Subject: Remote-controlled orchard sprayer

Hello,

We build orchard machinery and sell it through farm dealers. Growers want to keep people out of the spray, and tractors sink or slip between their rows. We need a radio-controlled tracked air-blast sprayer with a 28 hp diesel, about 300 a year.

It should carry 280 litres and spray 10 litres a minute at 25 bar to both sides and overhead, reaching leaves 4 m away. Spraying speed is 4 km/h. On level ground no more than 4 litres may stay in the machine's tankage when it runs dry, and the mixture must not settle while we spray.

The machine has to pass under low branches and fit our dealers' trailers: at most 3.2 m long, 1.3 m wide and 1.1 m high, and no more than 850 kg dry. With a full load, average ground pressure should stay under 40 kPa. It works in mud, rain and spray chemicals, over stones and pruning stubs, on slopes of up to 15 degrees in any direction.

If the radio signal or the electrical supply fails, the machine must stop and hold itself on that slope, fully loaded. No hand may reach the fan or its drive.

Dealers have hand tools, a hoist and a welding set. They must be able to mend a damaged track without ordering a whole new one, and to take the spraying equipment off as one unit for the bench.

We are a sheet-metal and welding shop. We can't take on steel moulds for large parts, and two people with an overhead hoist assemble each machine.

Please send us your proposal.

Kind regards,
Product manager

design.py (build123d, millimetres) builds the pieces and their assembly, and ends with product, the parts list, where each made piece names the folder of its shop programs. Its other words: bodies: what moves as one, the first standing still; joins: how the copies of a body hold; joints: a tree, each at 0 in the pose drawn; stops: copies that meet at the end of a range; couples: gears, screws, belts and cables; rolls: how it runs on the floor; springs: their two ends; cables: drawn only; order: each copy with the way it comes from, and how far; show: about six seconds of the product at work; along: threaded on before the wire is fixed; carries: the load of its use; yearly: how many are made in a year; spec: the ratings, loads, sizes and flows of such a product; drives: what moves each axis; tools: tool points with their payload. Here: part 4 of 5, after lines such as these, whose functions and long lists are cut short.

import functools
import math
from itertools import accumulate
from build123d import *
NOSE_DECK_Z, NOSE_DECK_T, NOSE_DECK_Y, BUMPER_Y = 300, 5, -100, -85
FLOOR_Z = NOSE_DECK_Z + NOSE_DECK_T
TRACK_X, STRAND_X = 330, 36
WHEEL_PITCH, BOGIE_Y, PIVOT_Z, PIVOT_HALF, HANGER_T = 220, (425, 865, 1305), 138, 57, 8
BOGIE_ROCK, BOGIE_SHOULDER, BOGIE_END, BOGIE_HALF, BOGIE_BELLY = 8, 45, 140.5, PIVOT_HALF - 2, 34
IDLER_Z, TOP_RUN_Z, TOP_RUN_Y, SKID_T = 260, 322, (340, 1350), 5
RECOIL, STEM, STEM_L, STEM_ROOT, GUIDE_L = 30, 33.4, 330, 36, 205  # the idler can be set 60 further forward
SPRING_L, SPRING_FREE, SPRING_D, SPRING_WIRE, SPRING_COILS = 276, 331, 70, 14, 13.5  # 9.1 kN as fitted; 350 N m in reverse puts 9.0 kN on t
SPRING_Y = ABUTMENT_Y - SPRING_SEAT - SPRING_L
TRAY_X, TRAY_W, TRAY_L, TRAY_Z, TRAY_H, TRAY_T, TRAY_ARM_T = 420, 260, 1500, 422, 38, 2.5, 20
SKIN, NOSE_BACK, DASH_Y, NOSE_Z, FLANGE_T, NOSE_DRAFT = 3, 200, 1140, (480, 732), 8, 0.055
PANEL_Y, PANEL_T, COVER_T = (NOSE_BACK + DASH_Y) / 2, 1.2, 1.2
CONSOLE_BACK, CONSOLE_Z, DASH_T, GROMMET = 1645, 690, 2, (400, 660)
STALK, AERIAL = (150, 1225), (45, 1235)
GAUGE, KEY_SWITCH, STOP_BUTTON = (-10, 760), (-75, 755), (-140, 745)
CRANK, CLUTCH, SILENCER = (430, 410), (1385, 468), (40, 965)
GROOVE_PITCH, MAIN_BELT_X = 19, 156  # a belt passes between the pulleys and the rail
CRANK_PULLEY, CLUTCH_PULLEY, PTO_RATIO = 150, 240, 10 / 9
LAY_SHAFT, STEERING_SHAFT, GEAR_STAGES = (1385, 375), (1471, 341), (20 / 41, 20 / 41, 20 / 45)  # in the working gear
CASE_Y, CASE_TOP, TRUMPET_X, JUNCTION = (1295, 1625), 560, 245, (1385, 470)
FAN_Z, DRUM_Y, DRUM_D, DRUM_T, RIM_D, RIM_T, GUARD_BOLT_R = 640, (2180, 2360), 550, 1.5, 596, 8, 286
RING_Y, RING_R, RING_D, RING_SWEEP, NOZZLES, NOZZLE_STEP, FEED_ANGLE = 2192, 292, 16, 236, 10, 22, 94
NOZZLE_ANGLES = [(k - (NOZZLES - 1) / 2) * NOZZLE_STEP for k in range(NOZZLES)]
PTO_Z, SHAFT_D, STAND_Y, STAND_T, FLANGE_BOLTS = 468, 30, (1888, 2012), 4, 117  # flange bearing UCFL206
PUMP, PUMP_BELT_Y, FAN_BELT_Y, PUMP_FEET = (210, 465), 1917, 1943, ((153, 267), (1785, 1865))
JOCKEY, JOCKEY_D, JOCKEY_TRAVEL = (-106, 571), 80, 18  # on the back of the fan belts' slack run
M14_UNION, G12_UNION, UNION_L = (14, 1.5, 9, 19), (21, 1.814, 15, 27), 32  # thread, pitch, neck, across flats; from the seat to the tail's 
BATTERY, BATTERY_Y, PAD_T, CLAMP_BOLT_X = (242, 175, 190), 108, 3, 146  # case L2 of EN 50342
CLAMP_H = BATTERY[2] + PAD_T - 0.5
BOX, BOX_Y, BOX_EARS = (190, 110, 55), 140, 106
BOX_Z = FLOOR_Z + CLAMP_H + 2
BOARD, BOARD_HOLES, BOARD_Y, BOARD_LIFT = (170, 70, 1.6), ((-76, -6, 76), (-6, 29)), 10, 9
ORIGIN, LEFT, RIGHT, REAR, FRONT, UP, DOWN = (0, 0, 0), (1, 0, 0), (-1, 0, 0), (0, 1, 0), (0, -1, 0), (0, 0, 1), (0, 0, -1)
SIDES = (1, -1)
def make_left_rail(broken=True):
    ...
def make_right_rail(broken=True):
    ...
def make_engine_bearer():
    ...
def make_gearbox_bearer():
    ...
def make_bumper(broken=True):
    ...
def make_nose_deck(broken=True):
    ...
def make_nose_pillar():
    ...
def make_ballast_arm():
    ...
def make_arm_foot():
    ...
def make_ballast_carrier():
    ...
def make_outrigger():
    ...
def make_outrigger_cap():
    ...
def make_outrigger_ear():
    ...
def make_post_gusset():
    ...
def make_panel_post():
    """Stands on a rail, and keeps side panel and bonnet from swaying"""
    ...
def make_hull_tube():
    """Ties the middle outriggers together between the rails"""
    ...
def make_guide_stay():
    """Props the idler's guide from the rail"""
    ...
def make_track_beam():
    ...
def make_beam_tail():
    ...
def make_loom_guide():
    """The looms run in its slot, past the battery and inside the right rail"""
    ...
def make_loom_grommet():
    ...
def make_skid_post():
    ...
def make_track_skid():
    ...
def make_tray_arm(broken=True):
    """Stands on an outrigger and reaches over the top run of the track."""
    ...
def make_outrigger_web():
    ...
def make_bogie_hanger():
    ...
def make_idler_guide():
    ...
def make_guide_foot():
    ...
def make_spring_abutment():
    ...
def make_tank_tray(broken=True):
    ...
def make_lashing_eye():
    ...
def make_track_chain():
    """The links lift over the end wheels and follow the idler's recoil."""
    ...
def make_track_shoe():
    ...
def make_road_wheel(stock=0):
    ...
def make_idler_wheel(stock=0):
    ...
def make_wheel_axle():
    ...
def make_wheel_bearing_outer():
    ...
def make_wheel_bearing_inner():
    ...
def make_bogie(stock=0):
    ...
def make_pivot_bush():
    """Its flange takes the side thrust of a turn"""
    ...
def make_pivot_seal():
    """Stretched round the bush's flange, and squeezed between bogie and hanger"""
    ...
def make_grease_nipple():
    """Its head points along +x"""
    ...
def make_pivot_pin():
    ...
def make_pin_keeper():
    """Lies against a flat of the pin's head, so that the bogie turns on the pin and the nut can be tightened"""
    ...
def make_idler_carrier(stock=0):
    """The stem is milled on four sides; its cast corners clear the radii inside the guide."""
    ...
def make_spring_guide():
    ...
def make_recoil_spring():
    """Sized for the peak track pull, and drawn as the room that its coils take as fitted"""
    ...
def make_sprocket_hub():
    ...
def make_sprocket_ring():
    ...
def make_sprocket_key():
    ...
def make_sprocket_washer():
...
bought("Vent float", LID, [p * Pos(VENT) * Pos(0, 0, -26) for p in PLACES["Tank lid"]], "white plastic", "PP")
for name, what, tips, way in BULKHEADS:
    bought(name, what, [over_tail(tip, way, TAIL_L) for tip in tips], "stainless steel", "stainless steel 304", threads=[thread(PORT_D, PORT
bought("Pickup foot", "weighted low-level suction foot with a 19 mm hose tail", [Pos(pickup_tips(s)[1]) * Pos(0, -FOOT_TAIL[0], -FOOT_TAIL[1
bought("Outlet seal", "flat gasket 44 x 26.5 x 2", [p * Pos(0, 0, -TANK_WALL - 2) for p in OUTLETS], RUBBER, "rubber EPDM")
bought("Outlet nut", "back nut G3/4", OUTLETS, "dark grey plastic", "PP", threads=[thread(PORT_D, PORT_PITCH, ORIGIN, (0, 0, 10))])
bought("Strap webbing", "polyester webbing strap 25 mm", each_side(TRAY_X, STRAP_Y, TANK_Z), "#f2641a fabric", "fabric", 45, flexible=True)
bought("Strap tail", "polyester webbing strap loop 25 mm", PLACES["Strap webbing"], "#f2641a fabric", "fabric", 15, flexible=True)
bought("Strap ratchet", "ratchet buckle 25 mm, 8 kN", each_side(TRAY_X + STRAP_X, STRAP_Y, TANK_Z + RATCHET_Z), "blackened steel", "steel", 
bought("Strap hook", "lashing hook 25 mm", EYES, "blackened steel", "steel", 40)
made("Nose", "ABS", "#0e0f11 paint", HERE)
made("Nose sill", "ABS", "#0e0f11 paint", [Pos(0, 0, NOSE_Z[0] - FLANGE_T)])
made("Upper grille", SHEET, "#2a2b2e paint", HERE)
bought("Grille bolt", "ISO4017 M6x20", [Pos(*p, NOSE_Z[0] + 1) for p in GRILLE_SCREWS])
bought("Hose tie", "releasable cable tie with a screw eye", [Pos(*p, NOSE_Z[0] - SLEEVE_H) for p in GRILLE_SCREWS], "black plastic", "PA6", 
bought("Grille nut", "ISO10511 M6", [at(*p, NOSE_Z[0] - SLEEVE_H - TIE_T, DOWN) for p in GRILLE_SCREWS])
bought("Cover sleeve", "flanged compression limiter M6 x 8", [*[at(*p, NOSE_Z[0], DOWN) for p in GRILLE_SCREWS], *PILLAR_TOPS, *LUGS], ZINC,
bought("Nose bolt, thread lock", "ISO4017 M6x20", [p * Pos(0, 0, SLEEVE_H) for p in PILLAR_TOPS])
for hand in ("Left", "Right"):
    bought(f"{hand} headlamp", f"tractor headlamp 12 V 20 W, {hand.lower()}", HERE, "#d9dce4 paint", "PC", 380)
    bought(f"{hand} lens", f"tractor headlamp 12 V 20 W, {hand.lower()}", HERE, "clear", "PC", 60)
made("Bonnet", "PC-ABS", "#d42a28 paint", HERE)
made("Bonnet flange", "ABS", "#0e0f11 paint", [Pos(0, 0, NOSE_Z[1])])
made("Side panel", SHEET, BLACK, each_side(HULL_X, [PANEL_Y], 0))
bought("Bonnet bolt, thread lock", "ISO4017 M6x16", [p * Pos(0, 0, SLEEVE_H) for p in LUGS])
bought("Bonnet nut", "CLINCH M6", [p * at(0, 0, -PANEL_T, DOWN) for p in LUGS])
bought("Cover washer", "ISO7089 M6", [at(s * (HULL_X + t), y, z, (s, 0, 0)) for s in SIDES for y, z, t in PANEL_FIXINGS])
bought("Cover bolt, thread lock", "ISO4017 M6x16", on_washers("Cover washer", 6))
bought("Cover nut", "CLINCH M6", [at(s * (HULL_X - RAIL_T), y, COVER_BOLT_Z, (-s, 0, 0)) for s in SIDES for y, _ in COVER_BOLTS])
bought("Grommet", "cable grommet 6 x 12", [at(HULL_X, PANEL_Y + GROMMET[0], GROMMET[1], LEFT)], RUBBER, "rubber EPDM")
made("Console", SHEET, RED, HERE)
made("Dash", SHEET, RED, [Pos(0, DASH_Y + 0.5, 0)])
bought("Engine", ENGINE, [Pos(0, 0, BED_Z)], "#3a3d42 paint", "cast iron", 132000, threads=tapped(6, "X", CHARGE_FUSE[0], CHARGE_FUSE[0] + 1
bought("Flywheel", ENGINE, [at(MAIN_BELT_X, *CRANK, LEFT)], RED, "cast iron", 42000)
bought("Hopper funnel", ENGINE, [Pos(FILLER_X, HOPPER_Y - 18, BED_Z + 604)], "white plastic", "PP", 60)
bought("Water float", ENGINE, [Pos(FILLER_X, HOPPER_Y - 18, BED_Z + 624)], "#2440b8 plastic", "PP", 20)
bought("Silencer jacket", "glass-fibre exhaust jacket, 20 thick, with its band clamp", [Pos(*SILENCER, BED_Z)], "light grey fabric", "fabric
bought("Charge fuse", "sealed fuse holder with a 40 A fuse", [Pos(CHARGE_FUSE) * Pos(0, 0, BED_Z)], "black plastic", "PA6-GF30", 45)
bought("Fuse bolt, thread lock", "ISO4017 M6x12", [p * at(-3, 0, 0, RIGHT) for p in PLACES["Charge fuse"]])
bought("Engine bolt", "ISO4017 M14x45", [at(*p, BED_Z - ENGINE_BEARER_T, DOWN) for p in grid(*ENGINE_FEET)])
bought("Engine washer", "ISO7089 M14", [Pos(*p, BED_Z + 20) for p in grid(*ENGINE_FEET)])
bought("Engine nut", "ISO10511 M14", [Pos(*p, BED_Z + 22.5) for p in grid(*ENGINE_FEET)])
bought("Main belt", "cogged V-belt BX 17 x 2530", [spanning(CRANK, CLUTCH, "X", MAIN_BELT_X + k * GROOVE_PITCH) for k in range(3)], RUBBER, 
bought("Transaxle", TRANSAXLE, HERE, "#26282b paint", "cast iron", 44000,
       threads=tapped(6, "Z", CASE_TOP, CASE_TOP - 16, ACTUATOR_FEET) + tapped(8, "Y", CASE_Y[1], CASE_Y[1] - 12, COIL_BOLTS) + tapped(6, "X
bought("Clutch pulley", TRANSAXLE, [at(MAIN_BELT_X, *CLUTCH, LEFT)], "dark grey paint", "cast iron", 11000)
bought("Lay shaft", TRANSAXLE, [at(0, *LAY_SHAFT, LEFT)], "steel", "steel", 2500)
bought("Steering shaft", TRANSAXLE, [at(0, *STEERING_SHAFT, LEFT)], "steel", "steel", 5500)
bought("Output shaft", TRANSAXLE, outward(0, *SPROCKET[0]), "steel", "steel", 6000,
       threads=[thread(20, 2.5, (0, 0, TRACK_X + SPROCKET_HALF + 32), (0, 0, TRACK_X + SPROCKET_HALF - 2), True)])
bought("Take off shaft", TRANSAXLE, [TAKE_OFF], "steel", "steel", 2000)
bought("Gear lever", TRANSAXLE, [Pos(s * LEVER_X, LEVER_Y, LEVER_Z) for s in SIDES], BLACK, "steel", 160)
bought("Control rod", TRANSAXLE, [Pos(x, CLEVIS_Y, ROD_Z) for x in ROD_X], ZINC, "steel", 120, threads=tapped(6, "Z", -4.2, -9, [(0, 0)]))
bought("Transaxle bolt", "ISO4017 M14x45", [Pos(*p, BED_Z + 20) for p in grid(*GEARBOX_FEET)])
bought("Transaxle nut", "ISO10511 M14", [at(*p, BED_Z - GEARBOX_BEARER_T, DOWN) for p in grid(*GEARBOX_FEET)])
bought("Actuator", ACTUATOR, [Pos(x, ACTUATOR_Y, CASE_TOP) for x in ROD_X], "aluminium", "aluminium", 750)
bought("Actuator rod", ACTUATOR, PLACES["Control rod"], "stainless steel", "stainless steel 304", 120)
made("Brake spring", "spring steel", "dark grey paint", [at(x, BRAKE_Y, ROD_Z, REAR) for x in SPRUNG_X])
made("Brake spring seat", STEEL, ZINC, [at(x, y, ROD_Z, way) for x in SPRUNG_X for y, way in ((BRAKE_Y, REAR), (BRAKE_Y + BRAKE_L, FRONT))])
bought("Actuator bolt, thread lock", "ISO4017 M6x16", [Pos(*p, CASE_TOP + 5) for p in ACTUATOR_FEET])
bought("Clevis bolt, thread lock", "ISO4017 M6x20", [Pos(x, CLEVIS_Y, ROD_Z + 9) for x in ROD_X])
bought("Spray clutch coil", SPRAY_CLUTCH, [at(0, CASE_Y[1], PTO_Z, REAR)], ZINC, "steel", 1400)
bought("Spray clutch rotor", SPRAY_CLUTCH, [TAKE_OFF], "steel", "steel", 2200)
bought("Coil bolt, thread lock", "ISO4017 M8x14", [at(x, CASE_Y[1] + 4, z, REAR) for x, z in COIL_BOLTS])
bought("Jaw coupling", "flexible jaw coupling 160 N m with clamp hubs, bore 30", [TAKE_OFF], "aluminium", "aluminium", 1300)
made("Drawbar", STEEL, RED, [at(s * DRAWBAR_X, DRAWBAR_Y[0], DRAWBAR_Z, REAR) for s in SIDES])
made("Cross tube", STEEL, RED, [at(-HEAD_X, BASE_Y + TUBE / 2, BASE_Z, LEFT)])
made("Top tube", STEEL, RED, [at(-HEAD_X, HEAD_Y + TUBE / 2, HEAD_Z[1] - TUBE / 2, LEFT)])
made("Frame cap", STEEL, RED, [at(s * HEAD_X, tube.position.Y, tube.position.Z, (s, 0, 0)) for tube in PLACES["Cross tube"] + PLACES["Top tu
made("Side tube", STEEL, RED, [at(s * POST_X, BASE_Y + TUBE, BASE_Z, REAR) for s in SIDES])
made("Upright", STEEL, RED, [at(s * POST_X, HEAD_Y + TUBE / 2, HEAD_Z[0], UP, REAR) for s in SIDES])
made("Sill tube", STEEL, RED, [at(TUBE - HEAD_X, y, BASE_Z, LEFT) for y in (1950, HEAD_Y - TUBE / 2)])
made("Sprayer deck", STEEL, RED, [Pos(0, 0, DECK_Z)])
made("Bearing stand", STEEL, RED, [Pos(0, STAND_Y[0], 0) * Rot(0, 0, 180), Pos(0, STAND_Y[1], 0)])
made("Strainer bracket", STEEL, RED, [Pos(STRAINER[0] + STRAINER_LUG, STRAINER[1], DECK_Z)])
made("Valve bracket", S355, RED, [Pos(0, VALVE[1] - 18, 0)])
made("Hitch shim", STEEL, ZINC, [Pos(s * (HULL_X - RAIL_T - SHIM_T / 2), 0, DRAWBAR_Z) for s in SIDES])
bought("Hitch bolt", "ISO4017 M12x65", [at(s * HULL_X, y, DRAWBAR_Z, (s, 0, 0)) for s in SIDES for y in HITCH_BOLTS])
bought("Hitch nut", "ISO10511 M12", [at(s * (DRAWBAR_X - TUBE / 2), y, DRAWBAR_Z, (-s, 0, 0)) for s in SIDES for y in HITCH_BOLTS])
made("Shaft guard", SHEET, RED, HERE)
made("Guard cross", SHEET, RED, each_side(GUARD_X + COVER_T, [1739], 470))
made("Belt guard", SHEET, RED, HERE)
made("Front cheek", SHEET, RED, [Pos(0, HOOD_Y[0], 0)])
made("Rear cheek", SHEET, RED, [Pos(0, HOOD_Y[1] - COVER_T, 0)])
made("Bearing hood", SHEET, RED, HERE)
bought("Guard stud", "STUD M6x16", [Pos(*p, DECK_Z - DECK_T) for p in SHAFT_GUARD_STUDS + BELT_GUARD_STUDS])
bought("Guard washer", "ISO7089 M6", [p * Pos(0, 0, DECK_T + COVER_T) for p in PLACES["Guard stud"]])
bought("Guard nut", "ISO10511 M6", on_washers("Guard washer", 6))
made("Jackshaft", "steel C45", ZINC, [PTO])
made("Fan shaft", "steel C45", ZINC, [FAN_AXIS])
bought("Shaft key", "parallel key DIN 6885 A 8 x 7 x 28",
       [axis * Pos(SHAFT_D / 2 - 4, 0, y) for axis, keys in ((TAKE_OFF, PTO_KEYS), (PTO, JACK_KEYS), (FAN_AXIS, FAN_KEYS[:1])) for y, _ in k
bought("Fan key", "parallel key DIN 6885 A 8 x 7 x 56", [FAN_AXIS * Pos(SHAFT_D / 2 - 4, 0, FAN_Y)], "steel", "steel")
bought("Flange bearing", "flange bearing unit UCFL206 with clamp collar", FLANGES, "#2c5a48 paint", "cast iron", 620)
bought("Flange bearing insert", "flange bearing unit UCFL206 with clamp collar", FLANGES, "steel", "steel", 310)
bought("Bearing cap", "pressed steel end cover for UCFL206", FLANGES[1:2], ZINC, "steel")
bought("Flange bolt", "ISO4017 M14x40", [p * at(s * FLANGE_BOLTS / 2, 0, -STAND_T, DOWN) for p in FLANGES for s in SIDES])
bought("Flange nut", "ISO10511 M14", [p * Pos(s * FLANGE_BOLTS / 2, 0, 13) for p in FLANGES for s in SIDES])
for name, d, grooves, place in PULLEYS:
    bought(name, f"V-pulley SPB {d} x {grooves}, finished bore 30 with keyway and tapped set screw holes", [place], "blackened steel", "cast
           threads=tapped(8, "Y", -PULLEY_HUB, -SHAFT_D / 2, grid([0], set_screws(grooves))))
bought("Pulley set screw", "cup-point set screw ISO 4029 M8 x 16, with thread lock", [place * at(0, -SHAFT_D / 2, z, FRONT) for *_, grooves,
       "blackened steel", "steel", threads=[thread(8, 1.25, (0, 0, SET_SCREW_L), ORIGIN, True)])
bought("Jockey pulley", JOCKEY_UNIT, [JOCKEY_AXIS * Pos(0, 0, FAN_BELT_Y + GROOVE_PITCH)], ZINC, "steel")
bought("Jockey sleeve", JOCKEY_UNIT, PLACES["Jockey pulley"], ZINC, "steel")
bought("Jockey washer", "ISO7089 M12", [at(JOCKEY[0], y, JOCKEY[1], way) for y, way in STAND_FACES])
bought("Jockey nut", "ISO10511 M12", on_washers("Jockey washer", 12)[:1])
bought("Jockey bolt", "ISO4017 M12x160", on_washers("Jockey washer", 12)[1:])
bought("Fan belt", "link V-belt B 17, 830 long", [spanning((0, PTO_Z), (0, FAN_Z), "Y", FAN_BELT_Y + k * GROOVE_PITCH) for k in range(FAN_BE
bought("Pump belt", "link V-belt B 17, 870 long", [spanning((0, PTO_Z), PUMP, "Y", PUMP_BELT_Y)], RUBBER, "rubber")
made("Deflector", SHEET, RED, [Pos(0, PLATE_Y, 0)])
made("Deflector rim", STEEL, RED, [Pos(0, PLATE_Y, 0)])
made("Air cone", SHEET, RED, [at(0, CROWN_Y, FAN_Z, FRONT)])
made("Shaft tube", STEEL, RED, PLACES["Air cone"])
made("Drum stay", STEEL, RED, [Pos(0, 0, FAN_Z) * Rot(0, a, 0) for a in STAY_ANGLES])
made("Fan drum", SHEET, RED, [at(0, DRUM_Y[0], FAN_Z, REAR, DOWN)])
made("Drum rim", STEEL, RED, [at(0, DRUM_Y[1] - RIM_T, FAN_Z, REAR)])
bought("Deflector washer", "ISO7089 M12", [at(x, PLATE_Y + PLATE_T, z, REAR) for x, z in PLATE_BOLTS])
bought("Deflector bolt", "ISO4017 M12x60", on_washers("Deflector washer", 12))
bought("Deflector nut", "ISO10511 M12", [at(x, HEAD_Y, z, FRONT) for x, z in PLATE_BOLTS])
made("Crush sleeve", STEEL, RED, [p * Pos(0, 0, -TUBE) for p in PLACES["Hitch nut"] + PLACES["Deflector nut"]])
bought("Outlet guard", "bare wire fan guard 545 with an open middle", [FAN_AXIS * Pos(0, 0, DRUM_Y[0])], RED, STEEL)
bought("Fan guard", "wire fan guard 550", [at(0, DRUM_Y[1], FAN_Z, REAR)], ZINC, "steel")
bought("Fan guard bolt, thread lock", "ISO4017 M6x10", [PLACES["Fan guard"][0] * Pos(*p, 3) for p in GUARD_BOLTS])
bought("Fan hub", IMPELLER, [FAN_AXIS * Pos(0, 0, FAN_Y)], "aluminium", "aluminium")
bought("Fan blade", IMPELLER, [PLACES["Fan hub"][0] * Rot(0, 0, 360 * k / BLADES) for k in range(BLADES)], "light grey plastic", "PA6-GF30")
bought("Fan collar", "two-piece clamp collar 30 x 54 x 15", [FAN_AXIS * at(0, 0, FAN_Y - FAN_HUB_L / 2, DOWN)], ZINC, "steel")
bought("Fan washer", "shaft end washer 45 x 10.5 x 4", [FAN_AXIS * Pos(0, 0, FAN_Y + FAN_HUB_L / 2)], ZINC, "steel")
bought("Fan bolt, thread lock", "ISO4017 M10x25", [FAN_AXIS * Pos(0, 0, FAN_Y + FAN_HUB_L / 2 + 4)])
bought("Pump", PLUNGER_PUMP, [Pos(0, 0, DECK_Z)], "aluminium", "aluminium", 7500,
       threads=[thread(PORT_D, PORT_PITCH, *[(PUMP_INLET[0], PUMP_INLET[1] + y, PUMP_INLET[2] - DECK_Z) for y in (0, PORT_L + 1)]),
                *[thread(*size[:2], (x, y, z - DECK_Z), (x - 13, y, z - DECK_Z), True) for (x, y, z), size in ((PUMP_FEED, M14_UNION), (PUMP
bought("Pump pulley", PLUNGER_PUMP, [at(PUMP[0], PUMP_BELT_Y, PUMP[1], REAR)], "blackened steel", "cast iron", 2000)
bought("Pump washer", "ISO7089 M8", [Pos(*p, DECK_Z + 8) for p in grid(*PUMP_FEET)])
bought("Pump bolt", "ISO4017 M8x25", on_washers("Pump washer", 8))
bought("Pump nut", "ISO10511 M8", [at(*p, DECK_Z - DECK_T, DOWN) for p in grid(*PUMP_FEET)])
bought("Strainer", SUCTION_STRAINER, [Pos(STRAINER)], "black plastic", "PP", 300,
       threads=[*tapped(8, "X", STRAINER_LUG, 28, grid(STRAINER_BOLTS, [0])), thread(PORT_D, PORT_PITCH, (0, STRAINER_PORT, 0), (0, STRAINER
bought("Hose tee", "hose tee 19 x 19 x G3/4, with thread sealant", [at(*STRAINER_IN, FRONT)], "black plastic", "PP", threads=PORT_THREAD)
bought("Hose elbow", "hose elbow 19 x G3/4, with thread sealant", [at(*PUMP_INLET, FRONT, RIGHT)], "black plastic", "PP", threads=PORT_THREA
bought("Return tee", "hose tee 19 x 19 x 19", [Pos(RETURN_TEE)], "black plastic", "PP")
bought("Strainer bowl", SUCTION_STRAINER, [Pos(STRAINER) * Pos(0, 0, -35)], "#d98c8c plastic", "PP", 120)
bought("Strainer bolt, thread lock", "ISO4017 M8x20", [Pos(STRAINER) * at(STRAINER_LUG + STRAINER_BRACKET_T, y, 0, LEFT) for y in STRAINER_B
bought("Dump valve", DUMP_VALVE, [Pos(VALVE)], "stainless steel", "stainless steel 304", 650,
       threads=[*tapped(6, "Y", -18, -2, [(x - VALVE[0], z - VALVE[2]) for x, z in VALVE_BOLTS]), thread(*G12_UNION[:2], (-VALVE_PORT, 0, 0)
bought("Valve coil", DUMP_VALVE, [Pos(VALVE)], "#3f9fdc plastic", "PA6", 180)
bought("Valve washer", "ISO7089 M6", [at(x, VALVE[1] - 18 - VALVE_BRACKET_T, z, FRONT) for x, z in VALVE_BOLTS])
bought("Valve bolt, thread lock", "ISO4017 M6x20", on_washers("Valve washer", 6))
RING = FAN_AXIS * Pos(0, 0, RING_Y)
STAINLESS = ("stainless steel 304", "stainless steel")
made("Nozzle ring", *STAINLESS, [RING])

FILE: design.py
made("Ring cap", *STAINLESS, [RING * Rot(0, 0, s * RING_SWEEP / 2) * at(RING_R, 0, 0, (0, s, 0)) for s in SIDES])
NIPPLES = [*[RING * Rot(0, 0, a) * at(RING_R, 0, -RING_D / 2, DOWN) for a in NOZZLE_ANGLES], RING * Rot(0, 0, FEED_ANGLE) * at(RING_R + RING_D / 2, 0, 0, LEFT)]
made("Nozzle nipple", *STAINLESS, NIPPLES)
SEATS = [p * Pos(0, 0, NIPPLE[-1][1]) for p in NIPPLES]
SWIVELS = ((("Nozzle", "Nozzle nut", "Nozzle seal"), "swivel hollow-cone spray nozzle, 1 L/min at 2.5 MPa, with anti-drip valve that opens at 0.2 MPa, union nut M14 x 1.5 and gasket", SEATS[:-1], M14_UNION),
           (("Hose union", "Union nut", "Union seal"), "hose tail 8 with union nut M14 x 1.5 and gasket", [at(*PUMP_FEED, LEFT), SEATS[-1]], M14_UNION),
           (("Dump union", "Dump nut", "Dump seal"), "hose tail 13 with union nut G1/2 and gasket", [at(*PUMP_DUMP, LEFT), at(*VALVE_IN, RIGHT)], G12_UNION))
for (body, nut, seal), what, places, size in SWIVELS:
    bought(body, what, places, "nickel", "brass")
    bought(nut, what, places, "nickel", "brass", threads=[thread(*size[:2], (0, 0, -10), (0, 0, 2))])
    bought(seal, what, places, RUBBER, "rubber FKM")
for name, finish, places in (("Levelling hose", "#f03a28 plastic", HERE), ("Suction hose", "black plastic", HERE), ("Pickup hose", "black plastic", [Pos(s * TRAY_X, 0, 0) for s in SIDES])):
    bought(name, f"spiral PVC hose 19 x 24, cut as {name.lower()}", places, finish, "PVC", flexible=True, tube=24)
for name, finish in (("Tank hose", RUBBER), ("Cross hose", "red rubber"), ("Return hose", "red rubber"), ("Left jet hose", "red rubber"), ("Right jet hose", "red rubber")):
    bought(name, f"suction hose 19 x 24, cut as {name.lower()}", HERE, finish, "rubber EPDM")
bought("Dump hose", "spray hose 13 x 22, 5 MPa", HERE, "#c8201e plastic", "rubber EPDM")
bought("Feed hose", "spray hose 8 x 13, 5 MPa", HERE, "#f8c85a plastic", "PVC", flexible=True, tube=13)
PICKUP_TAILS = [(tip, way, f"Pickup hose-{k + 1}", f"{name}-{k + 1}") for k, s in enumerate(SIDES) for tip, way, name in zip(pickup_tips(s), (FRONT, REAR), ("Suction outlet", "Pickup foot"))]
TAILS = [*PICKUP_TAILS, (outlet_tip(1, -1), FRONT, "Levelling hose-1", "Tank outlet-1"), (outlet_tip(-1, -1), FRONT, "Levelling hose-1", "Tank outlet-2"),
         (outlet_tip(-1, 1), REAR, "Tank hose-1", "Suction outlet-2"), (FROM_RIGHT, FRONT, "Tank hose-1", "Hose tee-1"),
         (outlet_tip(1, 1), REAR, "Cross hose-1", "Suction outlet-1"), (FROM_LEFT, LEFT, "Cross hose-1", "Hose tee-1"),
         (STRAINER_OUT, REAR, "Suction hose-1", "Strainer-1"), (FROM_STRAINER, RIGHT, "Suction hose-1", "Hose elbow-1"),
         (VALVE_OUT, FRONT, "Return hose-1", "Dump valve-1"), (FROM_VALVE, LEFT, "Return hose-1", "Return tee-1"),
         (TO_LEFT_JET, FRONT, "Left jet hose-1", "Return tee-1"), (jet_tip(1), REAR, "Left jet hose-1", "Agitator jet-1"),
         (TO_RIGHT_JET, RIGHT, "Right jet hose-1", "Return tee-1"), (jet_tip(-1), REAR, "Right jet hose-1", "Agitator jet-2")]
bought("Hose clip", "worm-drive hose clip 16 to 27", [over_tail(tip, way, 12) for tip, way, *_ in TAILS], "stainless steel", "stainless steel 304")
bought("Dump ferrule", "crimp ferrule 22", [p * Pos(0, 0, UNION_L - 20) for p in PLACES["Dump union"]], "aluminium", "aluminium")
bought("Feed ferrule", "crimp ferrule 13", [p * Pos(0, 0, UNION_L - 20) for p in PLACES["Hose union"]], "aluminium", "aluminium")

bought("Battery", "lead-acid starter battery 12 V 60 Ah, case L2", [Pos(0, BATTERY_Y, FLOOR_Z)], "#23305e plastic", "PP", 15000)
made("Battery stop", STEEL, BLACK, [Pos(0, BATTERY_Y + way * (BATTERY[1] / 2 + 2.5), FLOOR_Z) for way in (-1, 1)])
bought("Battery pad", "self-adhesive rubber pad 180 x 100 x 3", [Pos(0, BOX_Y, FLOOR_Z + CLAMP_H - PAD_T)], RUBBER, "rubber EPDM")
made("Battery clamp", SHEET, ZINC, [Pos(0, BOX_Y, FLOOR_Z)])
bought("Battery washer", "ISO7089 M6", [Pos(s * CLAMP_BOLT_X, BOX_Y, FLOOR_Z + 2) for s in SIDES])
bought("Battery bolt, thread lock", "ISO4017 M6x16", on_washers("Battery washer", 6))
bought("Battery nut", "CLINCH M6", [at(s * CLAMP_BOLT_X, BOX_Y, NOSE_DECK_Z, DOWN) for s in SIDES])
bought("Plus terminal", "battery terminal clamp with insulating cover, 300 A starter fuse and 25 A control fuse", [Pos(POSTS[0]) * Rot(0, 0, 180)], "red plastic", "brass", 110)
bought("Minus terminal", "battery terminal clamp with insulating cover", [Pos(POSTS[1])], "black plastic", "brass", 80)
bought("Box stud", "STUD M4x12", [Pos(s * BOX_EARS, BOX_Y, BOX_Z - 2) for s in SIDES])
bought("Box nut", "ISO10511 M4", [Pos(s * BOX_EARS, BOX_Y, BOX_Z + 3) for s in SIDES])
IN_BOX = Pos(0, BOX_Y, BOX_Z)
bought("Control box", "die-cast enclosure IP65 190 x 110 with six cable glands and a vent", [IN_BOX], "light grey paint", "aluminium",
       threads=tapped(4, "Z", BOX[2], BOX[2] - 12, LID_SCREWS) + tapped(3, "Z", BOARD_LIFT, 2, BOARD_SCREWS))
bought("Control box lid", "enclosure lid 190 x 110 with gasket", [IN_BOX * Pos(0, 0, BOX[2])], "light grey paint", "aluminium")
bought("Lid screw", "ISO7045 M4x12", [IN_BOX * Pos(*p, BOX[2] + 4) for p in LID_SCREWS])
made("Control board", "FR4", "green", [IN_BOX * Pos(0, BOARD_Y, BOARD_LIFT)])
bought("Board screw", "ISO7045 M3x6", [IN_BOX * Pos(*p, BOARD_LIFT + BOARD[2]) for p in BOARD_SCREWS])
bought("Junction box", "loom junction box with keyed plugs", [Pos(-110, *JUNCTION)], "black plastic", "PA6", 220)
bought("Junction bolt, thread lock", "ISO4017 M6x10", [at(-113, *p, RIGHT) for p in JUNCTION_BOLTS])
for name, what, finish, grams, d, (x, z) in (("Water gauge", "water temperature gauge 52 mm 12 V", "chrome", 110, 52, GAUGE), ("Key switch", "ignition key switch 22 mm 12 V 20 A", "black plastic", 70, 22, KEY_SWITCH),
                                             ("Stop button", "emergency stop button 22 mm, latching, 20 A", "red plastic", 60, 22, STOP_BUTTON)):
    bought(name, what, [at(x, DASH_Y + 2.5, z, REAR)], finish, "PA6", grams, threads=[thread(d, 1, (0, 0, -40), ORIGIN, True)])

bought("Gauge nut", "ring nut M52 x 1", [at(GAUGE[0], DASH_Y + 0.5, GAUGE[1], FRONT)], "black plastic", "PA6", threads=[thread(52, 1, ORIGIN, (0, 0, 8))])
bought("Switch nut", "panel nut M22 x 1", [at(x, DASH_Y + 0.5, z, FRONT) for x, z in (KEY_SWITCH, STOP_BUTTON)], "black plastic", "PA6", threads=[thread(22, 1, ORIGIN, (0, 0, 5))])
STALK_THREAD = [thread(12, 1.75, (0, 0, -10), ORIGIN, True)]
bought("Radio receiver", "radio receiver 12 V with display, on its stalk", [Pos(*STALK, CONSOLE_Z)], "black plastic", "ASA", 380, threads=STALK_THREAD)
bought("Aerial", "stub aerial 433 MHz", [Pos(*AERIAL, CONSOLE_Z)], "black plastic", "ASA", 60, threads=STALK_THREAD)
bought("Stalk nut", "ISO4035 M12", [at(*p, CONSOLE_Z - COVER_T, DOWN) for p in (STALK, AERIAL)])


def copies(name, shape):
    return [shape.moved(place) for place in PLACES[name]]


if __name__ == "__main__":
    assembly = Compound(children=[
        *copies("Left rail", make_left_rail()),  # Left rail
        *copies("Right rail", make_right_rail()),  # Right rail
        *copies("Engine bearer", make_engine_bearer()),  # Engine bearer
        *copies("Gearbox bearer", make_gearbox_bearer()),  # Gearbox bearer
        *copies("Hull tube", make_hull_tube()),  # Hull tube
        *copies("Bumper", make_bumper()),  # Bumper
        *copies("Nose deck", make_nose_deck()),  # Nose deck
        *copies("Nose pillar", make_nose_pillar()),  # Nose pillar
        *copies("Lower grille", make_lower_grille()),  # Lower grille
        *copies("Ballast arm", make_ballast_arm()),  # Ballast arm
        *copies("Arm foot", make_arm_foot()),  # Arm foot
        *copies("Arm bolt", make_standard("Arm bolt")),  # Arm bolt
        *copies("Arm nut", make_standard("Arm nut")),  # Arm nut
        *copies("Ballast carrier", make_ballast_carrier()),  # Ballast carrier
        *copies("Outrigger", make_outrigger()),  # Outrigger
        *copies("Outrigger cap", make_outrigger_cap()),  # Outrigger cap
        *copies("Outrigger ear", make_outrigger_ear()),  # Outrigger ear
        *copies("Ear bolt", make_standard("Ear bolt")),  # Ear bolt
        *copies("Ear nut", make_standard("Ear nut")),  # Ear nut
        *copies("Panel post", make_panel_post()),  # Panel post
        *copies("Track beam", make_track_beam()),  # Track beam
        *copies("Beam tail", make_beam_tail()),  # Beam tail
        *copies("Loom guide", make_loom_guide()),  # Loom guide
        *copies("Loom grommet", make_loom_grommet()),  # Loom grommet
        *copies("Skid post", make_skid_post()),  # Skid post
        *copies("Post gusset", make_post_gusset()),  # Post gusset
        *copies("Track skid", make_track_skid()),  # Track skid
        *copies("Tray arm", make_tray_arm()),  # Tray arm
        *copies("Outrigger web", make_outrigger_web()),  # Outrigger web
        *copies("Bogie hanger", make_bogie_hanger()),  # Bogie hanger
        *copies("Idler guide", make_idler_guide()),  # Idler guide
        *copies("Guide stay", make_guide_stay()),  # Guide stay
        *copies("Guide foot", make_guide_foot()),  # Guide foot
        *copies("Spring abutment", make_spring_abutment()),  # Spring abutment
        *copies("Tank tray", make_tank_tray()),  # Tank tray
        *copies("Lashing eye", make_lashing_eye()),  # Lashing eye
        *copies("Track chain", make_track_chain()),  # Track chain
        *copies("Track shoe", make_track_shoe()),  # Track shoe
        *copies("Road wheel", make_road_wheel()),  # Road wheel
        *copies("Idler wheel", make_idler_wheel()),  # Idler wheel
        *copies("Wheel axle", make_wheel_axle()),  # Wheel axle
        *copies("Wheel bearing outer", make_wheel_bearing_outer()),  # Wheel bearing outer
        *copies("Wheel bearing inner", make_wheel_bearing_inner()),  # Wheel bearing inner
        *copies("Axle washer", make_standard("Axle washer")),  # Axle washer
        *copies("Axle nut", make_standard("Axle nut")),  # Axle nut
        *copies("Bogie", make_bogie()),  # Bogie
        *copies("Pivot bush", make_pivot_bush()),  # Pivot bush
        *copies("Pivot seal", make_pivot_seal()),  # Pivot seal
        *copies("Grease nipple", make_grease_nipple()),  # Grease nipple
        *copies("Pivot pin", make_pivot_pin()),  # Pivot pin
        *copies("Pin keeper", make_pin_keeper()),  # Pin keeper
        *copies("Pivot washer", make_standard("Pivot washer")),  # Pivot washer
        *copies("Pivot nut", make_standard("Pivot nut")),  # Pivot nut
        *copies("Idler carrier", make_idler_carrier()),  # Idler carrier
        *copies("Tension rod", make_standard("Tension rod")),  # Tension rod
        *copies("Tension lock nut", make_standard("Tension lock nut")),  # Tension lock nut
        *copies("Tension nut", make_standard("Tension nut")),  # Tension nut
        *copies("Tension stop nut", make_standard("Tension stop nut")),  # Tension stop nut
        *copies("Spring guide", make_spring_guide()),  # Spring guide
        *copies("Recoil spring", make_recoil_spring()),  # Recoil spring
        *copies("Sprocket hub", make_sprocket_hub()),  # Sprocket hub
        *copies("Sprocket ring", make_sprocket_ring()),  # Sprocket ring
        *copies("Sprocket key", make_sprocket_key()),  # Sprocket key
        *copies("Sprocket washer", make_sprocket_washer()),  # Sprocket washer
        *copies("Sprocket nut", make_standard("Sprocket nut")),  # Sprocket nut
        *copies("Ballast weight", make_ballast_weight()),  # Ballast weight
        *copies("Ballast washer", make_standard("Ballast washer")),  # Ballast washer
        *copies("Ballast bolt", make_standard("Ballast bolt")),  # Ballast bolt
        *copies("Ballast nut", make_standard("Ballast nut")),  # Ballast nut
        *copies("Ballast stop ring", make_ballast_stop_ring()),  # Ballast stop ring
        *copies("Ballast stop bolt, thread lock", make_standard("Ballast stop bolt, thread lock")),  # Ballast stop bolt, thread lock
        *copies("Left tank", make_left_tank()),  # Left tank
        *copies("Right tank", make_right_tank()),  # Right tank
        *copies("Filling basket", make_filling_basket()),  # Filling basket
        *copies("Lid seal", make_lid_seal()),  # Lid seal
        *copies("Tank lid", make_tank_lid()),  # Tank lid
        *copies("Vent float", make_vent_float()),  # Vent float
        *copies("Tank outlet", make_tank_outlet()),  # Tank outlet
        *copies("Suction outlet", make_suction_outlet()),  # Suction outlet
        *copies("Agitator jet", make_agitator_jet()),  # Agitator jet
        *copies("Pickup foot", make_pickup_foot()),  # Pickup foot
        *copies("Outlet seal", make_outlet_seal()),  # Outlet seal
        *copies("Outlet nut", make_outlet_nut()),  # Outlet nut
        *copies("Strap webbing", make_strap_webbing()),  # Strap webbing
        *copies("Strap tail", make_strap_tail()),  # Strap tail
        *copies("Strap ratchet", make_strap_ratchet()),  # Strap ratchet
        *copies("Strap hook", make_strap_hook()),  # Strap hook
        *copies("Nose", make_nose()),  # Nose
        *copies("Nose sill", make_nose_sill()),  # Nose sill
        *copies("Upper grille", make_upper_grille()),  # Upper grille
        *copies("Grille bolt", make_standard("Grille bolt")),  # Grille bolt
        *copies("Hose tie", make_hose_tie()),  # Hose tie
        *copies("Grille nut", make_standard("Grille nut")),  # Grille nut
        *copies("Cover sleeve", make_cover_sleeve()),  # Cover sleeve
        *copies("Nose bolt, thread lock", make_standard("Nose bolt, thread lock")),  # Nose bolt, thread lock
        *copies("Left headlamp", make_left_headlamp()),  # Left headlamp
        *copies("Left lens", make_left_lens()),  # Left lens
        *copies("Right headlamp", make_right_headlamp()),  # Right headlamp
        *copies("Right lens", make_right_lens()),  # Right lens
        *copies("Bonnet", make_bonnet()),  # Bonnet
        *copies("Bonnet flange", make_bonnet_flange()),  # Bonnet flange
        *copies("Side panel", make_side_panel()),  # Side panel
        *copies("Bonnet bolt, thread lock", make_standard("Bonnet bolt, thread lock")),  # Bonnet bolt, thread lock
        *copies("Bonnet nut", make_standard("Bonnet nut")),  # Bonnet nut
        *copies("Cover washer", make_standard("Cover washer")),  # Cover washer
        *copies("Cover bolt, thread lock", make_standard("Cover bolt, thread lock")),  # Cover bolt, thread lock
        *copies("Cover nut", make_standard("Cover nut")),  # Cover nut
        *copies("Grommet", make_grommet()),  # Grommet
        *copies("Console", make_console()),  # Console
        *copies("Dash", make_dash()),  # Dash
        *copies("Engine", make_engine()),  # Engine
        *copies("Flywheel", make_flywheel()),  # Flywheel
        *copies("Hopper funnel", make_hopper_funnel()),  # Hopper funnel
        *copies("Water float", make_water_float()),  # Water float
        *copies("Silencer jacket", make_silencer_jacket()),  # Silencer jacket
        *copies("Charge fuse", make_charge_fuse()),  # Charge fuse
        *copies("Fuse bolt, thread lock", make_standard("Fuse bolt, thread lock")),  # Fuse bolt, thread lock
        *copies("Engine bolt", make_standard("Engine bolt")),  # Engine bolt
        *copies("Engine washer", make_standard("Engine washer")),  # Engine washer
        *copies("Engine nut", make_standard("Engine nut")),  # Engine nut
        *copies("Main belt", make_main_belt()),  # Main belt
        *copies("Transaxle", make_transaxle()),  # Transaxle
        *copies("Clutch pulley", make_clutch_pulley()),  # Clutch pulley
        *copies("Lay shaft", make_lay_shaft()),  # Lay shaft
        *copies("Steering shaft", make_steering_shaft()),  # Steering shaft
        *copies("Output shaft", make_output_shaft()),  # Output shaft
        *copies("Take off shaft", make_take_off_shaft()),  # Take off shaft
        *copies("Gear lever", make_gear_lever()),  # Gear lever
        *copies("Control rod", make_control_rod()),  # Control rod
        *copies("Transaxle bolt", make_standard("Transaxle bolt")),  # Transaxle bolt
        *copies("Transaxle nut", make_standard("Transaxle nut")),  # Transaxle nut
        *copies("Actuator", make_actuator()),  # Actuator
        *copies("Actuator rod", make_actuator_rod()),  # Actuator rod
        *copies("Brake spring", make_brake_spring()),  # Brake spring
        *copies("Brake spring seat", make_brake_spring_seat()),  # Brake spring seat
        *copies("Actuator bolt, thread lock", make_standard("Actuator bolt, thread lock")),  # Actuator bolt, thread lock
        *copies("Clevis bolt, thread lock", make_standard("Clevis bolt, thread lock")),  # Clevis bolt, thread lock
        *copies("Spray clutch coil", make_spray_clutch_coil()),  # Spray clutch coil
        *copies("Spray clutch rotor", make_spray_clutch_rotor()),  # Spray clutch rotor
        *copies("Coil bolt, thread lock", make_standard("Coil bolt, thread lock")),  # Coil bolt, thread lock
        *copies("Jaw coupling", make_jaw_coupling()),  # Jaw coupling
        *copies("Drawbar", make_drawbar()),  # Drawbar
        *copies("Cross tube", make_cross_tube()),  # Cross tube
        *copies("Top tube", make_top_tube()),  # Top tube
        *copies("Frame cap", make_frame_cap()),  # Frame cap
        *copies("Side tube", make_side_tube()),  # Side tube
        *copies("Upright", make_upright()),  # Upright
        *copies("Sill tube", make_sill_tube()),  # Sill tube
        *copies("Sprayer deck", make_sprayer_deck()),  # Sprayer deck
        *copies("Bearing stand", make_bearing_stand()),  # Bearing stand
        *copies("Strainer bracket", make_strainer_bracket()),  # Strainer bracket
        *copies("Valve bracket", make_valve_bracket()),  # Valve bracket
        *copies("Hitch shim", make_hitch_shim()),  # Hitch shim
        *copies("Hitch bolt", make_standard("Hitch bolt")),  # Hitch bolt
        *copies("Hitch nut", make_standard("Hitch nut")),  # Hitch nut

        *copies("Shaft guard", make_shaft_guard()),  # Shaft guard
        *copies("Guard cross", make_guard_cross()),  # Guard cross
        *copies("Belt guard", make_belt_guard()),  # Belt guard
        *copies("Front cheek", make_front_cheek()),  # Front cheek
        *copies("Rear cheek", make_rear_cheek()),  # Rear cheek
        *copies("Bearing hood", make_bearing_hood()),  # Bearing hood
        *copies("Guard stud", make_standard("Guard stud")),  # Guard stud
        *copies("Guard washer", make_standard("Guard washer")),  # Guard washer
        *copies("Guard nut", make_standard("Guard nut")),  # Guard nut
        *copies("Jackshaft", make_jackshaft()),  # Jackshaft
        *copies("Fan shaft", make_fan_shaft()),  # Fan shaft
        *copies("Shaft key", make_shaft_key()),  # Shaft key
        *copies("Fan key", make_fan_key()),  # Fan key
        *copies("Flange bearing", make_flange_bearing()),  # Flange bearing
        *copies("Flange bearing insert", make_flange_bearing_insert()),  # Flange bearing insert
        *copies("Bearing cap", make_bearing_cap()),  # Bearing cap
        *copies("Flange bolt", make_standard("Flange bolt")),  # Flange bolt
        *copies("Flange nut", make_standard("Flange nut")),  # Flange nut
        *copies("Jack pulley", make_jack_pulley()),  # Jack pulley
        *copies("Pump drive pulley", make_pump_drive_pulley()),  # Pump drive pulley
        *copies("Fan pulley", make_fan_pulley()),  # Fan pulley
        *copies("Pulley set screw", make_pulley_set_screw()),  # Pulley set screw
        *copies("Jockey pulley", make_jockey_pulley()),  # Jockey pulley
        *copies("Jockey sleeve", make_jockey_sleeve()),  # Jockey sleeve
        *copies("Jockey washer", make_standard("Jockey washer")),  # Jockey washer
        *copies("Jockey nut", make_standard("Jockey nut")),  # Jockey nut
        *copies("Jockey bolt", make_standard("Jockey bolt")),  # Jockey bolt
        *copies("Fan belt", make_fan_belt()),  # Fan belt
        *copies("Pump belt", make_pump_belt()),  # Pump belt
        *copies("Deflector", make_deflector()),  # Deflector
        *copies("Deflector rim", make_deflector_rim()),  # Deflector rim
        *copies("Air cone", make_air_cone()),  # Air cone
        *copies("Shaft tube", make_shaft_tube()),  # Shaft tube
        *copies("Drum stay", make_drum_stay()),  # Drum stay
        *copies("Fan drum", make_fan_drum()),  # Fan drum
        *copies("Drum rim", make_drum_rim()),  # Drum rim
        *copies("Deflector washer", make_standard("Deflector washer")),  # Deflector washer
        *copies("Deflector bolt", make_standard("Deflector bolt")),  # Deflector bolt
        *copies("Deflector nut", make_standard("Deflector nut")),  # Deflector nut
        *copies("Crush sleeve", make_crush_sleeve()),  # Crush sleeve
        *copies("Outlet guard", make_outlet_guard()),  # Outlet guard
        *copies("Fan guard", make_fan_guard()),  # Fan guard
        *copies("Fan guard bolt, thread lock", make_standard("Fan guard bolt, thread lock")),  # Fan guard bolt, thread lock
        *copies("Fan hub", make_fan_hub()),  # Fan hub
        *copies("Fan blade", make_fan_blade()),  # Fan blade
        *copies("Fan collar", make_fan_collar()),  # Fan collar
        *copies("Fan washer", make_fan_washer()),  # Fan washer
        *copies("Fan bolt, thread lock", make_standard("Fan bolt, thread lock")),  # Fan bolt, thread lock
        *copies("Pump", make_pump()),  # Pump
        *copies("Pump pulley", make_pump_pulley()),  # Pump pulley
        *copies("Pump washer", make_standard("Pump washer")),  # Pump washer
        *copies("Pump bolt", make_standard("Pump bolt")),  # Pump bolt
        *copies("Pump nut", make_standard("Pump nut")),  # Pump nut
        *copies("Strainer", make_strainer()),  # Strainer
        *copies("Hose tee", make_hose_tee()),  # Hose tee
        *copies("Hose elbow", make_hose_elbow()),  # Hose elbow
        *copies("Return tee", make_return_tee()),  # Return tee
        *copies("Strainer bowl", make_strainer_bowl()),  # Strainer bowl
        *copies("Strainer bolt, thread lock", make_standard("Strainer bolt, thread lock")),  # Strainer bolt, thread lock
        *copies("Dump valve", make_dump_valve()),  # Dump valve
        *copies("Valve coil", make_valve_coil()),  # Valve coil
        *copies("Valve washer", make_standard("Valve washer")),  # Valve washer
        *copies("Valve bolt, thread lock", make_standard("Valve bolt, thread lock")),  # Valve bolt, thread lock
        *copies("Nozzle ring", make_nozzle_ring()),  # Nozzle ring
        *copies("Ring cap", make_ring_cap()),  # Ring cap
        *copies("Nozzle nipple", make_nozzle_nipple()),  # Nozzle nipple
        *copies("Nozzle", make_nozzle()),  # Nozzle
        *copies("Nozzle nut", make_nozzle_nut()),  # Nozzle nut
        *copies("Nozzle seal", make_nozzle_seal()),  # Nozzle seal
        *copies("Hose union", make_hose_union()),  # Hose union
        *copies("Union nut", make_union_nut()),  # Union nut
        *copies("Union seal", make_union_seal()),  # Union seal
        *copies("Dump union", make_dump_union()),  # Dump union
        *copies("Dump nut", make_dump_nut()),  # Dump nut
        *copies("Dump seal", make_dump_seal()),  # Dump seal
        *copies("Levelling hose", make_levelling_hose()),  # Levelling hose
        *copies("Suction hose", make_suction_hose()),  # Suction hose
        *copies("Pickup hose", make_pickup_hose()),  # Pickup hose
        *copies("Tank hose", make_tank_hose()),  # Tank hose
        *copies("Cross hose", make_cross_hose()),  # Cross hose
        *copies("Return hose", make_return_hose()),  # Return hose
        *copies("Left jet hose", make_left_jet_hose()),  # Left jet hose
        *copies("Right jet hose", make_right_jet_hose()),  # Right jet hose
        *copies("Dump hose", make_dump_hose()),  # Dump hose
        *copies("Feed hose", make_feed_hose()),  # Feed hose
        *copies("Hose clip", make_hose_clip()),  # Hose clip
        *copies("Dump ferrule", make_dump_ferrule()),  # Dump ferrule
        *copies("Feed ferrule", make_feed_ferrule()),  # Feed ferrule
        *copies("Battery", make_battery()),  # Battery
        *copies("Battery stop", make_battery_stop()),  # Battery stop
        *copies("Battery pad", make_battery_pad()),  # Battery pad
        *copies("Battery clamp", make_battery_clamp()),  # Battery clamp
        *copies("Battery washer", make_standard("Battery washer")),  # Battery washer
        *copies("Battery bolt, thread lock", make_standard("Battery bolt, thread lock")),  # Battery bolt, thread lock
        *copies("Battery nut", make_standard("Battery nut")),  # Battery nut
        *copies("Plus terminal", make_plus_terminal()),  # Plus terminal
        *copies("Minus terminal", make_minus_terminal()),  # Minus terminal
        *copies("Box stud", make_standard("Box stud")),  # Box stud
        *copies("Box nut", make_standard("Box nut")),  # Box nut
        *copies("Control box", make_control_box()),  # Control box
        *copies("Control box lid", make_control_box_lid()),  # Control box lid
        *copies("Lid screw", make_standard("Lid screw")),  # Lid screw
        *copies("Control board", make_control_board()),  # Control board
        *copies("Board screw", make_standard("Board screw")),  # Board screw
        *copies("Junction box", make_junction_box()),  # Junction box
        *copies("Junction bolt, thread lock", make_standard("Junction bolt, thread lock")),  # Junction bolt, thread lock
        *copies("Water gauge", make_water_gauge()),  # Water gauge
        *copies("Key switch", make_key_switch()),  # Key switch
        *copies("Stop button", make_stop_button()),  # Stop button
        *copies("Gauge nut", make_gauge_nut()),  # Gauge nut
        *copies("Switch nut", make_switch_nut()),  # Switch nut
        *copies("Radio receiver", make_radio_receiver()),  # Radio receiver
        *copies("Aerial", make_aerial()),  # Aerial
        *copies("Stalk nut", make_standard("Stalk nut")),  # Stalk nut
    ])


# ================================================================ Joins, joints and order of assembly


def every(*names):
    return [f"{name}-{k + 1}" for name in names for k in range(len(PLACES[name]))]


def some(name, *numbers):
    return [f"{name}-{k}" for k in numbers]


def share(k, shares, *names):
    """The k-th of so many equal shares of each piece's copies."""
    return [copy for name in names for copy in every(name)[k * len(PLACES[name]) // shares:(k + 1) * len(PLACES[name]) // shares]]


def joined(how, first, second):
    """Joins two lists of copies in their order; the shorter is shared out along the longer."""
    first, second = (every(v) if isinstance(v, str) else v for v in (first, second))
    count = max(len(first), len(second))
    return [[first[k * len(first) // count], second[k * len(second) // count], how] for k in range(count)]


RAILS = every("Left rail", "Right rail")
WELDS = [*[(every("Engine bearer", "Gearbox bearer", "Hull tube", "Bumper", "Nose deck"), [rail_copy]) for rail_copy in RAILS], ("Nose deck", "Bumper"), ("Nose pillar", "Nose deck"),
         (every("Lower grille", "Battery stop"), "Nose deck"), ("Ballast arm", "Bumper"), ("Ballast arm", "Ballast carrier"), ("Outrigger", RAILS), ("Tray arm", RAILS), ("Tray arm", "Outrigger"),
         ("Track beam", some("Outrigger", 1, 2, 4, 5)), *[(name, some("Outrigger", 2, 3, 5, 6)) for name in ("Track beam", "Skid post", "Outrigger web")],
         ("Beam tail", some("Outrigger", 3, 6)), (["Loom guide-1"], "Nose deck"), (every("Loom guide")[1:], "Right rail"),
         ("Pin keeper", some("Bogie hanger", 1, 3, 5, 8, 10, 12)), ("Guide stay", RAILS), ("Guide stay", "Idler guide"), ("Ballast arm", "Nose deck"), ("Outrigger web", some("Tray arm", 2, 3, 5, 6)), ("Outrigger web", "Skid post"),
         ("Track skid", "Skid post"), ("Bogie hanger", "Outrigger"), ("Guide foot", some("Outrigger", 1, 4)), ("Idler guide", "Guide foot"),
         ("Spring abutment", some("Track beam", 1, 3)), ("Tray arm", "Tank tray"), ("Lashing eye", "Tank tray"), ("Sprocket ring", "Sprocket hub"),
         ("Track shoe", some("Track chain", 1, 3)), ("Track shoe", some("Track chain", 2, 4)), ("Dash", "Console"),
         ("Drawbar", "Cross tube"), ("Drawbar", ["Sill tube-1"]), ("Side tube", "Cross tube"), ("Side tube", "Upright"), ("Upright", "Top tube"),
         ("Sill tube", ["Side tube-1"]), ("Sill tube", ["Side tube-2"]), (every("Side tube", "Sill tube", "Cross tube"), "Sprayer deck"), ("Bearing stand", "Sprayer deck"),
         ("Strainer bracket", "Sprayer deck"), ("Valve bracket", ["Side tube-1"]), ("Guard cross", "Shaft guard"), (every("Front cheek", "Rear cheek"), "Belt guard"),
         ("Crush sleeve", some("Drawbar", 1, 1, 2, 2) + every("Upright", "Top tube")), ("Frame cap", every("Cross tube", "Top tube")), ("Outrigger cap", "Outrigger"),
         ("Deflector rim", "Deflector"), ("Air cone", "Deflector"), ("Drum stay", "Deflector"), ("Drum stay", "Fan drum"), ("Drum rim", "Fan drum"), ("Drum stay", "Outlet guard"),
         ("Ring cap", "Nozzle ring"), ("Nozzle nipple", "Nozzle ring"), ("Nozzle ring", some("Drum stay", 1, 2, 3, 4)), ("Shaft tube", "Air cone"), ("Bearing hood", "Front cheek"),
         ("Panel post", RAILS), ("Outrigger ear", "Outrigger"), ("Post gusset", "Skid post"), ("Post gusset", some("Bogie hanger", 3, 5, 10, 12)), ("Arm foot", "Ballast arm")]
CLAMPS = [("Flange bearing insert", every("Jackshaft", "Fan shaft")), ("Jaw coupling", "Jackshaft"), ("Fan collar", "Fan shaft"),
          ("Jaw coupling", "Spray clutch rotor"), ("Hose clip", [tail[2] for tail in TAILS]), (every("Plus terminal", "Minus terminal"), "Battery"), ("Spray clutch rotor", "Take off shaft"),
          ("Silencer jacket", "Engine")]
CRIMPS = [("Dump ferrule", "Dump hose"), ("Feed ferrule", "Feed hose"), ("Dump hose", "Dump union"), ("Feed hose", "Hose union")]
GLUED = [("Nose", every("Nose sill", "Left headlamp", "Right headlamp")), ("Bonnet", "Bonnet flange"), ("Battery pad", "Battery clamp")]
TIED = [("Hose tie", "Levelling hose"), ("Strap webbing", "Strap ratchet"), ("Strap tail", "Strap ratchet"),
        ("Strap tail", some("Strap hook", 1, 3, 6, 8)), ("Strap webbing", some("Strap hook", 2, 4, 5, 7))]
# Studs and nuts clinch themselves as they are pressed in; their undercuts aren't drawn
PRESSED = [("Box stud", "Battery clamp"), ("Guard stud", "Sprayer deck"), ("Cover nut", RAILS), ("Bonnet nut", "Side panel"), ("Battery nut", "Nose deck"),
           ("Pivot bush", "Bogie"), ("Bearing cap", ["Flange bearing-2"]),
           ([tail[2] for tail in TAILS], [tail[3] for tail in TAILS])]  # a hose stretches over its tail's barbs, which are drawn smooth
RESTING = [(name, every("Left tank", "Right tank")) for name in ("Filling basket", "Pickup foot")] + [(every("Left tank", "Right tank"), "Tank tray")]
joins = [join for how, pairs in (("weld", WELDS), ("clamp", CLAMPS), ("crimp", CRIMPS), ("glue", GLUED), ("tie", TIED), ("linked", [("Strap hook", "Lashing eye")]),
                                 ("press", PRESSED), ("rests", RESTING)) for pair in pairs for join in joined(how, *pair)]

bodies, joints, stops, couples, springs, drives = {"frame": []}, [], [], [], [], []


def joint(name, kind, on, members, place, axis, **more):
    bodies[name] = members
    joints.append({"name": name, "type": kind, "on": on, "moves": name, "at": place, "axis": axis, **more})


def put(names, way=None, travel=0, **more):
    return {"put": every(names) if isinstance(names, str) else names, **({"from": way, "travel": travel} if way else {}), **more}


def endwise(names, travel, sign=1):
    """Steps that bring copies in along their own z, those of one direction together."""
    ways = {}
    for copy in every(names) if isinstance(names, str) else names:
        name, _, number = copy.rpartition("-")
        way = Plane(PLACES[name][int(number) - 1]).z_dir * sign
        ways.setdefault((name, tuple(round(v, 6) + 0 for v in way)), []).append(copy)
    return [put(members, way, travel) for (_, way), members in ways.items()]

def sideways(name, travel):
    return [put(share(k, 2, name), way, travel) for k, way in enumerate((LEFT, RIGHT))]


def group(name, steps, *way, **more):
    return [{"group": name, "steps": steps}, put(["@" + name], *way, **more)]


joint("engine", "hinge", "frame", ["Flywheel-1"], (0, *CRANK), LEFT)
joint("clutch pulley", "hinge", "frame", ["Clutch pulley-1"], (0, *CLUTCH), LEFT)
joint("lay shaft", "hinge", "frame", ["Lay shaft-1"], (0, *LAY_SHAFT), LEFT)
joint("steering shaft", "hinge", "frame", ["Steering shaft-1"], (0, *STEERING_SHAFT), LEFT)
joint("take-off", "hinge", "frame", every("Take off shaft", "Spray clutch rotor", "Jaw coupling", "Jackshaft", "Jack pulley", "Pump drive pulley")
      + some("Shaft key", 1, 2, 3, 4, 5) + some("Pulley set screw", 1, 2, 3) + some("Flange bearing insert", 1, 2), (0, STAND_Y[0], PTO_Z), REAR)
joint("fan", "hinge", "frame", every("Fan shaft", "Fan pulley", "Fan collar", "Fan key", "Fan hub", "Fan blade", "Fan washer", "Fan bolt, thread lock")
      + some("Shaft key", 6) + some("Pulley set screw", 4, 5) + some("Flange bearing insert", 3, 4), (0, STAND_Y[1], FAN_Z), REAR)
joint("jockey", "hinge", "frame", ["Jockey pulley-1"], (JOCKEY[0], FAN_BELT_Y + GROOVE_PITCH, JOCKEY[1]), REAR)
joint("pump", "hinge", "frame", ["Pump pulley-1"], (PUMP[0], PUMP_BELT_Y, PUMP[1]), REAR)
drives.append({"joint": "engine", "by": ["Engine-1", "Flywheel-1"], "rated": 89, "peak": 100, "speed": 13200})
# The main drive and the fan have three belts each, of which a couple names the first
couples += [{"follows": "clutch pulley", "drive": "engine", "between": ["Clutch pulley-1", "Flywheel-1"], "belt": "Main belt-1"},
            {"follows": "lay shaft", "drive": "clutch pulley", "ratio": -GEAR_STAGES[0], "between": ["Lay shaft-1", "Clutch pulley-1"], "unit": True},
            {"follows": "steering shaft", "drive": "lay shaft", "ratio": -GEAR_STAGES[1], "between": ["Steering shaft-1", "Lay shaft-1"], "unit": True},
            {"follows": "take-off", "drive": "clutch pulley", "ratio": -PTO_RATIO, "between": ["Take off shaft-1", "Clutch pulley-1"], "unit": True},
            {"follows": "fan", "drive": "take-off", "between": ["Fan pulley-1", "Jack pulley-1"], "belt": "Fan belt-1"},
            {"follows": "jockey", "drive": "take-off", "between": ["Jockey pulley-1", "Jack pulley-1"], "belt": "Fan belt-1", "crossed": True},
            {"follows": "pump", "drive": "take-off", "between": ["Pump pulley-1", "Pump drive pulley-1"], "belt": "Pump belt-1"}]

# Each track has a steering clutch and a brake in the transaxle, worked by its actuator. Both clutches are drawn engaged, so it runs straight
# The shoes are welded to the chains on a bench, and the open track is laid round its wheels and closed by its connecting links.
running_gear, tracks, PIVOT_PARTS = [], [], ("Pivot bush", "Pivot seal", "Grease nipple")
for k, (hand, s) in enumerate((("left", 1), ("right", -1))):
    x, out, sprocket, slide = s * TRACK_X, (s, 0, 0), f"{hand} track", f"{hand} recoil"
    joint(sprocket, "hinge", "frame", share(k, 2, "Output shaft", "Sprocket hub", "Sprocket ring", "Sprocket key", "Sprocket washer", "Sprocket nut"), (x, *SPROCKET[0]), LEFT)
    couples.append({"follows": sprocket, "drive": "steering shaft", "ratio": -GEAR_STAGES[2], "between": [f"Output shaft-{k + 1}", "Steering shaft-1"], "unit": True})  # 145 rpm, 4 km/h
    joint(slide, "slide", "frame", share(k, 2, "Idler carrier", "Tension rod", "Tension lock nut", "Tension nut", "Tension stop nut") + some("Spring guide", 2 * k + 1), (x, *IDLER_AXLE[0]), REAR, range=[0, RECOIL])
    stops += [{"joint": slide, "at": 0, "between": share(k, 2, "Tension stop nut", "Spring abutment")}, {"joint": slide, "at": RECOIL, "between": share(k, 2, "Idler carrier", "Idler guide")}]
    springs.append({"copy": f"Recoil spring-{k + 1}", "from": ["frame", (x, SPRING_Y + SPRING_L, IDLER_Z)], "to": [slide, (x, SPRING_Y, IDLER_Z)]})
    carriers = [f"{hand} bogie {n + 1}" for n in range(len(BOGIE_Y))]
    for n, (name, y) in enumerate(zip(carriers, BOGIE_Y)):  # the ground rocks each bogie on its pin
        joint(name, "hinge", "frame", share(3 * k + n, 6, "Bogie", *PIVOT_PARTS), (x, y, PIVOT_Z), LEFT, range=[-BOGIE_ROCK, BOGIE_ROCK], holds_by="load")
        behind = f"Track beam-{2 * k + n + 1}" if n < 2 else f"Beam tail-{k + 1}"
        stops += [{"joint": name, "at": way * BOGIE_ROCK, "between": [bodies[name][0], tube]} for way, tube in zip(SIDES, (behind, f"Outrigger-{3 * k + n + 1}"))]
    fitting = {name: [put(bodies[name][:1])] for name in (*carriers, slide)}
    for n, spot in enumerate(AXLES):
        idler, own = spot in IDLER_AXLE, functools.partial(share, len(AXLES) * k + n, 2 * len(AXLES))
        name, carrier = (f"{hand} idler", slide) if idler else (f"{hand} road wheel {n + 1}", carriers[n // 2])
        wheels = share(k, 2, "Idler wheel") if idler else share(6 * k + n, 12, "Road wheel")
        joint(name, "hinge", carrier, wheels + own("Wheel axle", "Wheel bearing inner", "Axle washer", "Axle nut"), (x, *spot), LEFT)
        couples.append({"follows": name, "drive": sprocket, "between": [wheels[n % 2], f"Sprocket ring-{2 * k + 1 + n % 2}"], "belt": f"Track chain-{2 * k + 1 + n % 2}"})
        joins += joined("press", own("Wheel bearing outer"), bodies[carrier][:1]) + joined("press", own("Wheel bearing inner"), own("Wheel axle"))
        bodies[carrier] += own("Wheel bearing outer")
        rings = own("Wheel bearing outer", "Wheel bearing inner")
        fitting[carrier] += [put(rings[::2], LEFT, 30), put(own("Wheel axle"), RIGHT, 160), put(rings[1::2], RIGHT, 100), *endwise(wheels + own("Axle washer", "Axle nut"), 90)]
    for n, name in enumerate(carriers):
        running_gear += [*group(name, [*fitting[name], *endwise(share(3 * k + n, 6, *PIVOT_PARTS), 25)], DOWN, 200),
                         put(share(3 * k + n, 6, "Pivot pin"), out, 170), *endwise(share(3 * k + n, 6, "Pivot washer", "Pivot nut"), 20)]
    # The spring goes in at its free length, and the tension nut then compresses it. The order shows it as fitted
    running_gear += [*group(f"{hand} spring", [put(some("Spring guide", 2 * k + 1)), put(share(k, 2, "Recoil spring"), REAR, 60), put(some("Spring guide", 2 * k + 2), REAR, 30)], out, 200),
                     put(share(k, 2, "Tension nut"), out, 200), put(share(k, 2, "Tension lock nut"), out, 200),
                     *group(slide, [*fitting[slide], put(share(k, 2, "Tension rod"), REAR, 50)], FRONT, 950),
                     put(share(k, 2, "Tension stop nut"), path=[(0, 85, 0), (0, 0, -32), (0, -30, 0), (200 * s, 0, 0)])]
    tracks += [*group(f"{hand} sprocket", [put(share(k, 2, "Sprocket hub")), put([f"Sprocket ring-{2 * k + 1}"], LEFT, 30), put([f"Sprocket ring-{2 * k + 2}"], RIGHT, 30)], out, 160),
               *endwise(share(k, 2, "Sprocket washer", "Sprocket nut"), 50),
               put(share(k, 2, "Track chain"), in_place="wound"), put(share(k, 2, "Track shoe"), out, 320)]

# A clamp holds each spring compressed until its clevis bolt is in. The order shows it as fitted
actuators = []
